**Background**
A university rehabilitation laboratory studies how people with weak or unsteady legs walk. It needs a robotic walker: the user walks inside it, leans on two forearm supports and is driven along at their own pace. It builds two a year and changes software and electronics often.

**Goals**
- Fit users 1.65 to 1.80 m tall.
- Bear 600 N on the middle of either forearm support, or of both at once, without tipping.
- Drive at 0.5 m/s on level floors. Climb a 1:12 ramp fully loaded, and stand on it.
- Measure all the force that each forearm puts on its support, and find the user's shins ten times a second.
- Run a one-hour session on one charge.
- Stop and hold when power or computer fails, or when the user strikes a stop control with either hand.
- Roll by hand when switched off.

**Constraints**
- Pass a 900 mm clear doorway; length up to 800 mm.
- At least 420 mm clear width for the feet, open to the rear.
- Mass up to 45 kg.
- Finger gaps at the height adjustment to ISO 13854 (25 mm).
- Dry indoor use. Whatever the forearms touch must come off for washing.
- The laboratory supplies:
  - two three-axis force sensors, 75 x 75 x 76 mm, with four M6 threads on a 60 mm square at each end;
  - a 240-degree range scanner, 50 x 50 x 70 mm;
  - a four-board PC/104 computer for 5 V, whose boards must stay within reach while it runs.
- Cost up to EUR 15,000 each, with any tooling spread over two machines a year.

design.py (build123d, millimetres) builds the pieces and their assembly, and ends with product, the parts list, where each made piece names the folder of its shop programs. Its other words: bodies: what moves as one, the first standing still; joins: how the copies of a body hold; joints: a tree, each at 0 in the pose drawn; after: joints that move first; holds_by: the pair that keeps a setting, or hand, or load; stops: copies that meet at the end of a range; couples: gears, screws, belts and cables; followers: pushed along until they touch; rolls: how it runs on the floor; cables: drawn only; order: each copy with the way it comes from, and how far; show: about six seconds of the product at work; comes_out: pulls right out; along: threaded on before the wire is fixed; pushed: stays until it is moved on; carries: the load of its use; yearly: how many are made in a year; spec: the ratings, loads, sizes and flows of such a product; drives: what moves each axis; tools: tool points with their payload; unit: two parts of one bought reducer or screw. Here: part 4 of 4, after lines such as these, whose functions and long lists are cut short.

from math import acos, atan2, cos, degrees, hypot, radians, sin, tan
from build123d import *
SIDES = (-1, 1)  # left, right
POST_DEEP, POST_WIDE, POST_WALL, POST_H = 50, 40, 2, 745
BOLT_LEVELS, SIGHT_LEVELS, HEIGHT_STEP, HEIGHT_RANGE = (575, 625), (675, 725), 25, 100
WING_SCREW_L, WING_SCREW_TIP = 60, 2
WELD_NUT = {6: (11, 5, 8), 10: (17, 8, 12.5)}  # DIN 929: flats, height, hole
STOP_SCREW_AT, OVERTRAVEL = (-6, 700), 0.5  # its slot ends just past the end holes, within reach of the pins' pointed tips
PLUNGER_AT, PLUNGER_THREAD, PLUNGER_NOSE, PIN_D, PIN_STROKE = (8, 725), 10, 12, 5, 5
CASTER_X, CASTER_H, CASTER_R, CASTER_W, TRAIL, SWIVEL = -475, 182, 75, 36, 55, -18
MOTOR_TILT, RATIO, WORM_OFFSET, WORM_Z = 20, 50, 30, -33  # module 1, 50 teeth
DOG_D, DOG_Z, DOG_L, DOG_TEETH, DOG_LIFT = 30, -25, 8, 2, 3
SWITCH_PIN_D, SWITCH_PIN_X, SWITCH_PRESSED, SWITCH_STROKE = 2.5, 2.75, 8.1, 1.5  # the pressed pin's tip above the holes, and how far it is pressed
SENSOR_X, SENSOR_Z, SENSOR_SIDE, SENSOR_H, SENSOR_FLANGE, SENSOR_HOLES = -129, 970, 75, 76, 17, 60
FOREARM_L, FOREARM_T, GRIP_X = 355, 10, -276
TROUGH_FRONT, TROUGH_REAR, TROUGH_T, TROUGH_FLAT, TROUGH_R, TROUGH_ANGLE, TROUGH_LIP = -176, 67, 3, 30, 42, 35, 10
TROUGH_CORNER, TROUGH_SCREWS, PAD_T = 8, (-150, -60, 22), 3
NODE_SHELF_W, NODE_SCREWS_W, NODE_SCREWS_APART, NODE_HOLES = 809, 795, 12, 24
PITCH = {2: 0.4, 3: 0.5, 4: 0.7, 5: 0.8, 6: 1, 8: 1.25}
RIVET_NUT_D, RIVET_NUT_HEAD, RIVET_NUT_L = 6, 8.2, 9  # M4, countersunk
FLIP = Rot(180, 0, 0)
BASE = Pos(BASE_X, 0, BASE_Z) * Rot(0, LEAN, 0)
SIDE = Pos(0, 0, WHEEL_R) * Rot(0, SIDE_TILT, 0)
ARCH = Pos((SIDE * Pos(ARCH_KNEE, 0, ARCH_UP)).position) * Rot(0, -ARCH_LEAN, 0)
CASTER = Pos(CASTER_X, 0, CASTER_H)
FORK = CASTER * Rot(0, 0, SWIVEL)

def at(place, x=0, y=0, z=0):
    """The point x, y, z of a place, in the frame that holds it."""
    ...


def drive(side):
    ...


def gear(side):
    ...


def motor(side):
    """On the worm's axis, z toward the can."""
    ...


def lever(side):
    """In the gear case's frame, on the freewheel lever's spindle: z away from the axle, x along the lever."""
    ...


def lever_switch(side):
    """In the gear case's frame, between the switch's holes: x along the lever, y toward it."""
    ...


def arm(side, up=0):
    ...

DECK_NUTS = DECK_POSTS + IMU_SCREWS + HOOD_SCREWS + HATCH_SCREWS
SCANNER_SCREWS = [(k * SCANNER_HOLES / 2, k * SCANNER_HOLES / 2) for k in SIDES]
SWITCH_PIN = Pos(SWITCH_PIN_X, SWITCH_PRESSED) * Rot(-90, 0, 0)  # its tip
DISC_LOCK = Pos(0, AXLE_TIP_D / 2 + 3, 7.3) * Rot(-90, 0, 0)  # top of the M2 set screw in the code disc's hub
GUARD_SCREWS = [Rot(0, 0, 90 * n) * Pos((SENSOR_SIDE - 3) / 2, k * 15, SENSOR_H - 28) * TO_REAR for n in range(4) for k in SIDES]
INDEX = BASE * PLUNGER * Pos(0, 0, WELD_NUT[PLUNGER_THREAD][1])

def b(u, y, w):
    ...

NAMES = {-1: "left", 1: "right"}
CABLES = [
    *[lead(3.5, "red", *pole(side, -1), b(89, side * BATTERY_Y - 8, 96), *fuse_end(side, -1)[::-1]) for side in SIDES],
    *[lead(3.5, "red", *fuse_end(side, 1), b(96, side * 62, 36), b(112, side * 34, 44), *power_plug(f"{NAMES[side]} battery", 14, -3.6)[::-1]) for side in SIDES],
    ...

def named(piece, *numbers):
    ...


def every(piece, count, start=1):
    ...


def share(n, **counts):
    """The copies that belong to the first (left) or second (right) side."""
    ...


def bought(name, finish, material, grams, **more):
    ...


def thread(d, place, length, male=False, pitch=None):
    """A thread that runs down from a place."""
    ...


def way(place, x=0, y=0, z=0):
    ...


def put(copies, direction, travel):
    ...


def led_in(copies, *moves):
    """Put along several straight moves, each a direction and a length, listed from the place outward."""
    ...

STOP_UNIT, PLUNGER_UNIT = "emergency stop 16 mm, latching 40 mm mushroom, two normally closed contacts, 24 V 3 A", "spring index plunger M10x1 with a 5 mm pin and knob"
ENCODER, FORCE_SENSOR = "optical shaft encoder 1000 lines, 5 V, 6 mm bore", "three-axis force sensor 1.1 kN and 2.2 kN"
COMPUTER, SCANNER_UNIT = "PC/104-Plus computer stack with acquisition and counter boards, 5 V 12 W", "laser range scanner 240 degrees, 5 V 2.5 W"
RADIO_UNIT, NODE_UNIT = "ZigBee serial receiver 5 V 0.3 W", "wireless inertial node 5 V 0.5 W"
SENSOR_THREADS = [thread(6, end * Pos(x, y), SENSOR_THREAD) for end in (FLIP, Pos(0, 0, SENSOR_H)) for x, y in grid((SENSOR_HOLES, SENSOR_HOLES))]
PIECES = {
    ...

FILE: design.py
    "Supply header": bought(COMPUTER, "#d9d6c8 plastic", "PBT-GF30", 3), "Heat sink": bought(COMPUTER, "black paint", "aluminium", 30), "Chip": bought(COMPUTER, "black plastic", "bakelite", 1),
    "Serial socket": bought("D-sub 9 socket, upright, for boards", "zinc steel", "brass", 7), "Serial plug": bought("D-sub 9 plug with hood", "#6b625c plastic", "ABS", 18),
    "Radio board": bought(RADIO_UNIT, "#a8423f plastic", "FR4", 14), "Radio module": bought(RADIO_UNIT, "#27408b plastic", "FR4", 5), "Radio antenna": bought(RADIO_UNIT, "black plastic", "TPE", 9),
    "IMU board": bought("inertial measuring board 5 V 0.3 W", "#b9bcc0 plastic", "FR4", 10),
    "Scanner body": bought(SCANNER_UNIT, "#b4b6b8 plastic", "PC", 110, threads=[thread(3, Pos(x, y) * FLIP, 7) for x, y in SCANNER_SCREWS]), "Scanner head": bought(SCANNER_UNIT, "black plastic", "PC", 50),
    "Node case": bought(NODE_UNIT, "black plastic", "ABS", 35, threads=[thread(3, Pos(k * NODE_HOLES / 2, 0) * FLIP, 8) for k in SIDES]),
    "Node board": bought(NODE_UNIT, "#a8423f plastic", "FR4", 12), "Node radio": bought(NODE_UNIT, "#8d9088 plastic", "FR4", 5), "Node antenna": bought(NODE_UNIT, "black plastic", "TPE", 9),
    "Left force sensor": bought(FORCE_SENSOR, "aluminium", "aluminium", 780, threads=SENSOR_THREADS), "Right force sensor": bought(FORCE_SENSOR, "#b3283c paint", "aluminium", 780, threads=SENSOR_THREADS),
    "Sensor guard": bought(FORCE_SENSOR, "#6e1226 paint", "aluminium", 50), "Guard screw": bought(FORCE_SENSOR, "stainless steel", "steel", 0.5),
    "Sensor plug": bought(FORCE_SENSOR, "black plastic", "brass", 12),
    "Wing screw": bought("wing screw DIN 316 M6x60, cone point", "zinc steel", "steel", 20, threads=[thread(6, Pos(), WING_SCREW_L, True)]),
    **{piece: bought(f"hexagon weld nut DIN 929 M{d}x1", "steel", "mild steel S235", grams, threads=[thread(d, Pos(0, 0, WELD_NUT[d][1]), WELD_NUT[d][1], pitch=1)])
       for piece, d, grams in (("Weld nut", 6, 3), ("Plunger nut", PLUNGER_THREAD, 10))},
    "Plunger body": bought(PLUNGER_UNIT, "blackened steel", "steel", 9, threads=[thread(PLUNGER_THREAD, Pos(), PLUNGER_NOSE, True, 1)]), "Index pin": bought(PLUNGER_UNIT, "black plastic", "steel", 9),
    "Rear screw": bought("flanged button screw ISO 7380-2 M4x16", "zinc steel", "steel", 2, threads=[thread(4, Pos(), 16, True)]),
    "Pad tape": bought("self-adhesive hook-and-loop tape 10 x 230, low profile", "black plastic", "PA6", 1),
    "Rivet nut": bought("countersunk blind rivet nut M4", "zinc steel", "steel", 1, set=True, threads=[thread(4, Pos(0, 0, 5 - RIVET_NUT_L), 5)]),
    "Shoulder screw": bought("shoulder screw DIN 923 M4x4", "steel", "steel", 2, threads=[thread(4, Pos(), 5, True)]),
    "Cable clip": bought("self-adhesive cable clip", "dark grey plastic", "PA6", 1), "Cable tie": bought("cable tie 2.5 x 140", "#c9ccc8 plastic", "PA6", 0.3, flexible=True),
    "Lead clamp": bought("nylon P-clip for a 5 mm cable", "black plastic", "PA6", 0.8),
    **dict.fromkeys(("Arch tie", "Carrier tie", "Lead tie"), bought("black cable tie 2.5 x 140", "black plastic", "PA6", 0.3, flexible=True)),
    "Lead connector": bought("two-pole wire-to-wire connector 5 V 3 A", "#d9d6c8 plastic", "PA6", 2),
    # Screws that go into tapped metal are set with thread locker, all but the wing screws
    "Axle washer": bought("washer ISO 7093 M6", "zinc steel", "steel", 3), "Lock washer": bought("serrated lock washer DIN 6798 A M6", "blackened steel", "steel", 0.3),
    **{piece: {"bought": size} for size, pieces in {
        "ISO4762 M2x10": ("Switch screw",), "ISO7380 M3x5": ("Lead clamp screw",),
        "ISO7380 M3x6": ("Encoder screw", "Board screw", "Stack screw", "Top screw", "Hatch screw"), "ISO7380 M3x8": ("Hood screw", "Scanner screw"), "ISO7380 M3x10": ("Node screw",),
        "ISO4762 M3x20": ("IMU screw",), "ISO10642 M3x10": ("Trough screw",),
        "ISO7380 M4x6": ("Skirt screw", "Module screw"), "ISO7380 M4x10": ("Strap screw",), "ISO7380 M4x12": ("Panel screw", "Bracket screw", "Node bracket screw"), "ISO7380 M5x10": ("Spindle screw",),
        "ISO10642 M4x12": ("Disc screw",), "ISO7380 M6x16": ("Stop screw",), "ISO7380 M5x12": ("Pillar screw", "Deck screw"), "ISO4017 M4x8": ("Cover screw",), "ISO4017 M5x45": ("Brace bolt",),
        "ISO4762 M6x12": ("Axle screw",), "ISO4762 M6x20": ("Housing screw", "Sensor screw"), "ISO7380 M6x35": ("Seat screw",), "ISO7380 M6x20": ("Plate screw",),
        "ISO4017 M6x20": ("Rim bolt",), "ISO4026 M2x3": ("Encoder set screw",), "ISO4017 M8x12": ("Caster screw",), "ISO10642 M8x25": ("Grip screw",),
        "ISO7040 M5": ("Brace nut",), "ISO7040 M6": ("Rim nut",), "CLINCH M3": ("Deck nut",), "CLINCH M4": ("Tab nut", "Cover nut", "Strap nut"), "ISO7089 M6": ("Seat washer",),
        "ISO4035 M8x1": ("Socket nut",), "ISO4035 M12x1": ("Toggle nut", "Start nut"), "ISO2338 4x16": ("Dowel",), "TAPPING 2.9x9.5": ("Shoe screw", "Lid screw")}.items() for piece in pieces},
}

X, Y, Z = [1, 0, 0], [0, 1, 0], [0, 0, 1]
BELOW, AHEAD = [0, 0, -1], [-1, 0, 0]
POST_UP, POST_DOWN, POST_REAR, POST_FRONT = way(BASE, z=1), way(BASE, z=-1), way(BASE, 1), way(BASE, -1)
BOTH = ((1, -1), (2, 1))  # copy number and side
LOCKS = ((1, "lower"), (2, "upper"))
STACK_PARTS = share(1, Computer_board=4, Short_spacer=8, Long_spacer=8, Ribbon_header=3, Bus_connector=2, Signal_header=8, Signal_plug=2, Watchdog_plug=1, Top_header=1, Supply_header=1, Heat_sink=1, Chip=8, Pin_row=3)
NODE_PARTS = share(1, Node_case=1, Node_board=1, Node_radio=1, Node_antenna=1)
STOP_PARTS = share(1, Stop_box=1, Stop_switch=1, Stop_button=1, Stop_nut=1, Stop_box_lid=1, Lid_screw=2, Start_button=1, Start_nut=1, Cable_gland=1, Gland_nut=1)


def force_sensor(n, side):
    return [f"{NAMES[side].title()} force sensor-1", *share(n, Sensor_guard=1, Guard_screw=len(GUARD_SCREWS), Sensor_plug=1)]


def pad_middle(side):
    return at(arm(side, SENSOR_H + FOREARM_T + TROUGH_T + PAD_T), (TROUGH_FRONT + TROUGH_REAR) / 2)


def drive_steps(n, side):
    out, inward, name = [0, side, 0], [0, -side, 0], NAMES[side]
    return [
        {"group": f"{name} spindle", "steps": [
            {"put": [f"Axle-{n}"]},
            put([f"Inner ring-{2 * n - 1}", f"Outer ring-{2 * n - 1}"], inward, 70), put([f"Inner ring-{2 * n}", f"Outer ring-{2 * n}"], out, 45),
            put(f"Bearing housing-{n}", out, 75), put(f"Circlip-{n}", inward, 65), put(f"Dowel-{n}", inward, 20), put(f"Gear key-{n}", X, 10), put(f"Hub spacer-{n}", out, 35), put(f"Hub key-{n}", X, 10)]},
        put(f"@{name} spindle", out, 70), put(share(n, Spindle_screw=2), out, 15),
        put([f"{name.title()} gear case-1", *share(n, Motor_can=1, Armature=1, Brake=1, Brake_disc=1, Worm_wheel=1, Output_shaft=1, Clutch_dog=1, Freewheel_lever=1)], inward, 65),
        put(share(n, Housing_screw=3), out, 25),
        put(share(n, Lever_switch=1, Switch_pin=1), way(gear(side) * lever(side), z=1), 15), put(share(n, Switch_screw=2), way(gear(side) * lever(side), z=1), 15),
        put(share(n, Encoder=1, Encoder_disc=1), inward, 15), led_in(share(n, Encoder_screw=2), (inward, 20), (X, 200)),
        put(f"Encoder set screw-{n}", way(gear(side) * FLIP * DISC_LOCK, z=1), 15),
        {"group": f"{name} cover", "steps": [{"put": [f"Drive cover-{n}"]}, led_in(share(n, Cover_nut=2), (inward, 10), (X, 100))]},
        put(f"@{name} cover", way(SIDE, 1), 100), put(share(n, Cover_screw=2), out, 12),
        {"group": f"{name} wheel", "steps": [
            {"put": [f"Hub-{n}"]}, put(share(n, Rim=1, Tyre=1, Valve=1), out, 60), put(share(n, Rim_bolt=4), inward, 25), put(share(n, Rim_nut=4), out, 15)]},
        put(f"@{name} wheel", out, 50), put(f"Axle washer-{n}", out, 12), put(f"Lock washer-{n}", out, 12), put(f"Axle screw-{n}", out, 22), put(f"Hub disc-{n}", out, 12), put(share(n, Disc_screw=3), out, 15)]


def support_steps(n, side):
    return [
        put(f"Sensor seat-{n}", POST_UP, 20), put(share(n, Seat_washer=2), POST_DOWN, 10), put(share(n, Seat_screw=2), POST_DOWN, 40),
        put(force_sensor(n, side), Z, 20), put(share(n, Sensor_screw=4), BELOW, 25),
        {"group": f"{NAMES[side]} forearm plate", "steps": [{"put": [f"Forearm plate-{n}"]}, put(f"Grip-{n}", Z, 20), put(f"Grip screw-{n}", BELOW, 30)]},
        put(f"@{NAMES[side]} forearm plate", Z, 20), put(share(n, Plate_screw=4), Z, 25),
        put(f"Trough-{n}", Z, 20), put(share(n, Trough_screw=3), Z, 15), put(share(n, Pad_tape=2), Z, 20), put(f"Pad-{n}", Z, 25)]


ORDER = [
    # The frame is welded in a jig, with one ground bar through both side plates' bores, which sets toe and camber. Saddles and bolts hold the brace for its seam, and stay
    {"put": ["Lower rail-1"]}, put("Floor-1", POST_UP, 30), put(every("Caster wedge", 2), BELOW, 30), put("Post-1", POST_UP, 30), put("Brace spacer-1", POST_FRONT, 20), put(every("Weld nut", 2), POST_FRONT, 200), put(["Weld nut-3", "Plunger nut-1"], Y, 200),
    put(every("Side plate", 2), Z, 30), put("Arch-1", way(ARCH, z=1), 30),
    put(every("Brace saddle", 2), way(ARCH, -1), 15), put("Brace-1", way(ARCH, -1), 20), put(every("Brace bolt", 4), way(ARCH, -1), 50), put(every("Brace nut", 4), way(ARCH, 1), 12),
    put(every("Rivet nut", 2), POST_REAR, 12), put("Cable clip-1", [0, -1, 0], 10), put(named("Cable clip", 2, 3), Y, 10), *[put(f"Cable clip-{n + 3}", [0, -side, 0], 10) for n, side in BOTH],
    put(every("Arch plug", 2) + every("Rail plug", 2), way(SIDE, 1), 15),
    put(share(1, Caster_plate=1, Caster_fork=1, Caster_hub=1, Caster_tyre=1), BELOW, 30),
    *[led_in(named("Caster screw", n, n + 2), (BELOW, 12.5), ([0, side, 0], 70), (BELOW, 200)) for n, side in BOTH],
    *drive_steps(*BOTH[0]), *drive_steps(*BOTH[1]),
    {"group": "scanner", "steps": [{"put": ["Scanner bracket-1"]}, put(["Scanner body-1", "Scanner head-1"], X, 60), put(every("Scanner screw", 2), BELOW, 10)]},
    put(every("Standoff", 4), POST_UP, 10), put("Power board-1", POST_UP, 50), put(every("Board screw", 4), POST_UP, 10),
    led_in(every("Motor driver", 2) + ["Converter-1"], (POST_UP, 60), (POST_REAR, 600)), led_in(every("Bridge amplifier", 2), (POST_UP, 40), (POST_FRONT, 200)),
    led_in(every("Module screw", 4) + every("Module screw", 2, 9), (POST_UP, 70), (POST_REAR, 600)), led_in(every("Module screw", 4, 5), (POST_UP, 80), (POST_FRONT, 200)),
    put(every("Shoulder screw", 2), POST_UP, 10),
    *[step for n, side in BOTH for step in (
        {"group": f"{NAMES[side]} battery", "steps": [
            {"put": [f"Battery strap-{n}"]}, put(f"Strap nut-{n}", POST_UP, 10), put(f"Fuse holder-{n}", POST_REAR, 20), put(f"Battery cushion-{n}", POST_DOWN, 110),
            put(share(n, Side_cushion=4), POST_DOWN, 110), put(f"Battery-{n}", POST_DOWN, 110), put(share(n, Terminal_boot=2), POST_REAR, 25)]},
        put(f"@{NAMES[side]} battery", POST_REAR, 300))],
    put(every("Strap screw", 2), POST_DOWN, 15),
    put(every("Pillar", 4), POST_UP, 20), put(every("Pillar screw", 4), POST_DOWN, 15),
    {"group": "deck", "steps": [
        {"put": ["Deck-1"]}, put(every("Deck nut", len(DECK_NUTS)), POST_DOWN, 10), put(every("Tab nut", 2), AHEAD, 10),
        put(every("Grommet", 2), POST_UP, 10), put(STACK_PARTS, POST_UP, 20), put(every("Top screw", 4), POST_UP, 10), put(every("Stack screw", 4), POST_DOWN, 10)]},
    led_in(["@deck"], (POST_UP, 5), (POST_FRONT, 300)), put(every("Deck screw", 4), POST_UP, 15),
    put(every("Standoff", 8, 5), POST_UP, 10),
    {"group": "leg board", "steps": [{"put": ["Leg board-1"]}, put("Serial socket-1", POST_UP, 10)]},
    put("@leg board", POST_UP, 15), put(share(1, Radio_board=1, Radio_module=1, Radio_antenna=1), POST_UP, 15), led_in(every("Board screw", 8, 5), (POST_UP, 160), (POST_FRONT, 300)), put("Serial plug-1", POST_UP, 12),
    put("IMU case-1", POST_UP, 15), put("IMU board-1", POST_UP, 15), put(every("IMU screw", 2), POST_UP, 25), put("Cable hood-1", POST_UP, 15), put(every("Hood screw", 2), POST_UP, 10),
    put("@scanner", POST_REAR, 40), put(every("Bracket screw", 2), POST_REAR, 15),
    {"group": "switches", "steps": [
        {"put": ["Switch panel-1"]}, put(every("Toggle switch", 2), AHEAD, 35), put(every("Toggle nut", 2), X, 30),
        put(["Battery gauge-1", "Charging socket-1"], X, 35), put(["Gauge nut-1", "Socket nut-1"], AHEAD, 35)]},
    {"group": "carrier", "steps": [
        {"put": ["Slider-1"]}, put("Slider head-1", POST_UP, 20), put("Carrier-1", POST_UP, 20), put("Slider cap-1", POST_UP, 20), put(every("Carrier plug", 2), POST_REAR, 15),
        put("Post collar-1", POST_DOWN, 310), put("Slider shoe-1", POST_DOWN, 25), put("Shoe screw-1", [0, -1, 0], 15),
        {"group": "node", "steps": [{"put": ["Node bracket-1"]}, put(NODE_PARTS, POST_UP, 15), put(every("Node screw", 2), POST_DOWN, 15)]},
        put("@node", POST_REAR, 60), put("Stop box-1", POST_REAR, 20), put(every("Node bracket screw", 2), POST_REAR, 55),
        put(["Stop switch-1", "Stop button-1"], POST_UP, 40), led_in(["Stop nut-1"], (POST_DOWN, 42), (POST_REAR, 40)),
        put("Cable gland-1", Y, 12), led_in(["Gland nut-1"], ([0, -1, 0], 6), (POST_REAR, 45)),
        {"group": "lid", "steps": [{"put": ["Stop box lid-1"]}, put("Start button-1", POST_REAR, 35), put("Start nut-1", POST_FRONT, 35)]},
        put("@lid", POST_REAR, 35), put(every("Lid screw", 2), POST_REAR, 15)]},
    put("@carrier", POST_UP, 325), put("Stop screw-1", Y, 20), put(["Plunger body-1", "Index pin-1"], Y, 25), put(every("Wing screw", 2), POST_REAR, 70),
    *support_steps(*BOTH[0]), *support_steps(*BOTH[1]),
    # The leads are laid now, while the base is open all round
    {"put": every("Cable tie", 4) + every("Carrier tie", 2) + ["Arch tie-1", "Lead tie-1"], "in_place": "tied"}, put("Lead connector-1", [0, -1, 0], 15),
    put("Lead clamp-1", Y, 10), put("Lead clamp screw-1", Y, 10),
    put("Hatch cover-1", POST_UP, 10), put(every("Hatch screw", 2), POST_UP, 10),
    put("Rear plate-1", X, 30), put(every("Rear screw", 5), X, 20), put("@switches", X, 40), put(every("Panel screw", 4), X, 15),
    {"group": "skirt", "steps": [{"put": ["Skirt-1"]}, put(every("Skirt lug", 4), POST_UP, 10)]},
    led_in(["@skirt"], (POST_DOWN, 5), (POST_FRONT, 300)), *[led_in(share(n, Skirt_screw=2), (POST_UP, 12), ([0, side, 0], 300)) for n, side in BOTH],
]

SCREW_OUT = (WING_SCREW_L + 1) / PITCH[6] * 360
HEIGHT_ENDS = [-OVERTRAVEL, HEIGHT_RANGE + OVERTRAVEL]
UNLOCKED = {f"{lock} wing screw": SCREW_OUT for _, lock in LOCKS}

product = {
    "name": "Robotic walker mobility aid",
    "yearly": 2,
    "pieces": PIECES,
    "bodies": {
        "frame": ["Lower rail-1"],
        **{f"{NAMES[side]} wheel": share(n, Axle=1, Inner_ring=2, Gear_key=1, Hub_key=1, Worm_wheel=1, Output_shaft=1, Encoder_disc=1, Encoder_set_screw=1, Hub_spacer=1, Hub=1, Rim=1, Tyre=1, Valve=1, Rim_bolt=4, Rim_nut=4,
                                         Axle_washer=1, Lock_washer=1, Axle_screw=1, Hub_disc=1, Disc_screw=3) for n, side in BOTH},
        **{f"{NAMES[side]} rotor": share(n, Armature=1, Brake_disc=1) for n, side in BOTH},
        **{f"{NAMES[side]} {body}": [f"{piece}-{n}"] for n, side in BOTH for body, piece in (("dog", "Clutch dog"), ("lever", "Freewheel lever"), ("switch pin", "Switch pin"))},
        "caster fork": ["Caster fork-1"], "caster wheel": ["Caster hub-1", "Caster tyre-1"],
        "carrier": [*share(1, Slider=1, Slider_head=1, Slider_cap=1, Slider_shoe=1, Shoe_screw=1, Carrier=1, Carrier_plug=2, Carrier_tie=2, Node_bracket=1, Node_screw=2, Sensor_seat=2, Seat_washer=4, Seat_screw=4, Sensor_screw=8, Forearm_plate=2, Plate_screw=8,
                           Grip=2, Grip_screw=2, Trough=2, Trough_screw=6, Pad_tape=4, Pad=2), *NODE_PARTS, *STOP_PARTS, *every("Node bracket screw", 2), *force_sensor(*BOTH[0]), *force_sensor(*BOTH[1])],
        "index pin": ["Index pin-1"], **{f"{lock} wing screw": [f"Wing screw-{n}"] for n, lock in LOCKS}},
    "joins": [
        # TIG fillet and flare seams, with 309L filler on the stainless tubes
        ["Floor-1", "Lower rail-1", "weld"], ["Post-1", "Floor-1", "weld"], ["Brace spacer-1", "Post-1", "weld"], ["Brace-1", "Brace spacer-1", "weld"],
        # A 3 mm throat all round the carrier on both sides, its toes ground before plating; head, cap and slider are butt welded
        ["Slider head-1", "Slider-1", "weld"], ["Carrier-1", "Slider head-1", "weld"], ["Carrier-1", "Slider cap-1", "weld"], ["Slider cap-1", "Slider head-1", "weld"],
        *[[nut, "Post-1", "weld"] for nut in (*every("Weld nut", 3), "Plunger nut-1")], *[[lug, "Skirt-1", "weld"] for lug in every("Skirt lug", 4)],
        *[[f"{piece}-{n}", other, "weld"] for n, _ in BOTH for piece, other in (("Side plate", "Lower rail-1"), ("Side plate", "Arch-1"), ("Caster wedge", "Floor-1"))],
        *[[f"{piece}-{n}", other, "press"] for n, _ in BOTH for piece, other in (("Arch plug", "Arch-1"), ("Rail plug", "Lower rail-1"), ("Carrier plug", "Carrier-1"))],
        *[[copy, f"Axle-{n}", "press"] for n, _ in BOTH for copy in share(n, Inner_ring=2)],
        *[[f"{piece}-{n}", f"Bearing housing-{n}", how] for n, _ in BOTH for piece, how in (("Dowel", "press"), ("Circlip", "snap"))],
        *[[tape, f"{piece}-{n}", "glue"] for n, _ in BOTH for tape in share(n, Pad_tape=2) for piece in ("Trough", "Pad")],  # hooks on the trough, loops on the pad
        *[[f"Strap nut-{n}", f"Battery strap-{n}", "press"] for n, _ in BOTH], *[[boot, f"Battery-{n}", "press"] for n, _ in BOTH for boot in share(n, Terminal_boot=2)],
        *[[copy, f"Battery strap-{n}", "glue"] for n, _ in BOTH for copy in share(n, Battery_cushion=1, Side_cushion=4, Fuse_holder=1)],
        *[[nut, "Deck-1", "press"] for nut in every("Deck nut", len(DECK_NUTS)) + every("Tab nut", 2)],
        *[[nut, f"Drive cover-{n}", "press"] for n, _ in BOTH for nut in share(n, Cover_nut=2)],
        *[[nut, "Post-1", "stake"] for nut in every("Rivet nut", 2)],
        *[[f"Cable clip-{n}", other, "glue"] for n, other in enumerate(("Post-1", "Post-1", "Post-1", "Side plate-1", "Side plate-2"), 1)],
        *[[tie, "Lower rail-1", "tie"] for tie in every("Cable tie", 4)], ["Arch tie-1", "Arch-1", "tie"], *[[tie, "Carrier-1", "tie"] for tie in every("Carrier tie", 2)],
        ["Serial socket-1", "Leg board-1", "solder"],
        ["Serial plug-1", "Serial socket-1", "press"]],  # it is plugged in, and its two jack screws keep it there
    "joints": [
        *[{"name": f"{NAMES[side]} wheel", "type": "hinge", "on": "frame", "moves": f"{NAMES[side]} wheel", "at": list(at(drive(side))), "axis": [0, -1, 0]} for side in SIDES],
        *[{"name": f"{NAMES[side]} rotor", "type": "hinge", "on": "frame", "moves": f"{NAMES[side]} rotor", "at": list(at(motor(side))), "axis": way(motor(side), z=1)} for side in SIDES],
        # With the dog lifted the worm wheel stands while the wheel rolls
        *[{"name": f"{NAMES[side]} freewheel", "type": "hinge", "on": "frame", "moves": f"{NAMES[side]} lever", "at": list(at(gear(side) * lever(side))), "axis": way(gear(side) * lever(side), z=side),
           "range": [0, 90], "holds_by": [f"Freewheel lever-{n}", f"{NAMES[side].title()} gear case-1"]} for n, side in BOTH],
        *[{"name": f"{NAMES[side]} dog", "type": "slide", "on": f"{NAMES[side]} wheel", "moves": f"{NAMES[side]} dog", "at": list(at(drive(side), z=DOG_Z)), "axis": [0, side, 0],
           "range": [0, DOG_LIFT]} for side in SIDES],
        *[{"name": f"{NAMES[side]} lever switch", "type": "slide", "on": "frame", "moves": f"{NAMES[side]} switch pin", "at": list(at(gear(side) * lever_switch(side) * SWITCH_PIN)),
           "axis": way(gear(side) * lever_switch(side), y=1), "range": [0, SWITCH_STROKE]} for side in SIDES],
        {"name": "caster swivel", "type": "hinge", "on": "frame", "moves": "caster fork", "at": list(at(CASTER)), "axis": Z},
        {"name": "caster wheel", "type": "hinge", "on": "caster fork", "moves": "caster wheel", "at": list(at(FORK, TRAIL, 0, CASTER_R - CASTER_H)), "axis": way(FORK, y=-1)},
        *[{"name": f"{lock} wing screw", "type": "screw", "on": "frame", "moves": f"{lock} wing screw", "at": list(b(0, 0, BOLT_LEVELS[n - 1])), "axis": POST_REAR, "pitch": PITCH[6],
           "range": [0, SCREW_OUT], "comes_out": True} for n, lock in LOCKS],
        {"name": "index pin", "type": "slide", "on": "frame", "moves": "index pin", "at": list(at(INDEX)), "axis": Y, "range": [0, PIN_STROKE], "holds_by": ["Index pin-1", "Plunger body-1"]},
        # Five heights, 25 apart, for users of 1.65 to 1.80 m. The wing screws carry the load in shear; while they are out, the index pin catches the carrier at the next hole
        {"name": "support height", "type": "slide", "on": "frame", "moves": "carrier", "at": list(b(0, 0, POST_H)), "axis": POST_UP, "range": HEIGHT_ENDS,
         "after": {**UNLOCKED, "index pin": PIN_STROKE}, "holds_by": ["Index pin-1", "Slider-1"]}],
    "stops": [*({"joint": "support height", "at": end, "between": ["Slider-1", "Stop screw-1"]} for end in HEIGHT_ENDS),
              *({"joint": "index pin", "at": end, "between": ["Index pin-1", "Plunger body-1"]} for end in (0, PIN_STROKE)),
              *({"joint": f"{NAMES[side]} lever switch", "at": SWITCH_STROKE, "between": [f"Switch pin-{n}", f"Lever switch-{n}"]} for n, side in BOTH)],
    "followers": [*({"joint": f"{NAMES[side]} dog", "between": [f"Clutch dog-{n}", f"Freewheel lever-{n}"], "pushed": True} for n, side in BOTH),
                  *({"joint": f"{NAMES[side]} lever switch", "between": [f"Switch pin-{n}", f"Freewheel lever-{n}"], "toward": 1} for n, side in BOTH)],
    "couples": [{"follows": f"{NAMES[side]} rotor", "drive": f"{NAMES[side]} wheel", "ratio": RATIO, "between": [f"Armature-{n}", f"Worm wheel-{n}"], "unit": True} for n, side in BOTH],
    "drives": [{"joint": f"{NAMES[side]} wheel", "by": [f"Motor can-{n}", f"Armature-{n}"], "rated": 9.9, "peak": 18, "speed": 360, "brake": True} for n, side in BOTH],
    "tools": [{"on": f"Pad-{n}", "at": list(pad_middle(side)), "payload_kg": 60} for n, side in BOTH],
    "rolls": {"along": AHEAD, "wheels": [["left wheel", "Tyre-1"], ["right wheel", "Tyre-2"], ["caster wheel", "Caster tyre-1"]]},
    # The rating holds for weight on the pads' middle, one or both. The grips only steer: they lie outside the three wheels, and 180 N down on one alone tips it
    "carries": [{"on": ["Pad-1", "Pad-2"], "newtons": 1200}],
    "cables": CABLES,
    "order": ORDER,
    "show": [{"move": UNLOCKED, "seconds": 0.5}, {"move": {"index pin": PIN_STROKE}, "seconds": 0.2}, {"move": {"support height": 2 * HEIGHT_STEP}, "seconds": 0.7},
             {"move": {"index pin": 0}, "seconds": 0.2}, {"move": dict.fromkeys(UNLOCKED, 0), "seconds": 0.5},
             {"move": {"caster swivel": -SWIVEL}, "seconds": 0.4}, {"move": {"roll": 1200}, "seconds": 3.6}],
    "spec": {"grams": 39000, "volts": 24, "watts": 365,
             "loads": [{"on": "Pad-1", "newtons": 600, "way": BELOW, "at": list(pad_middle(-1))}]},
}
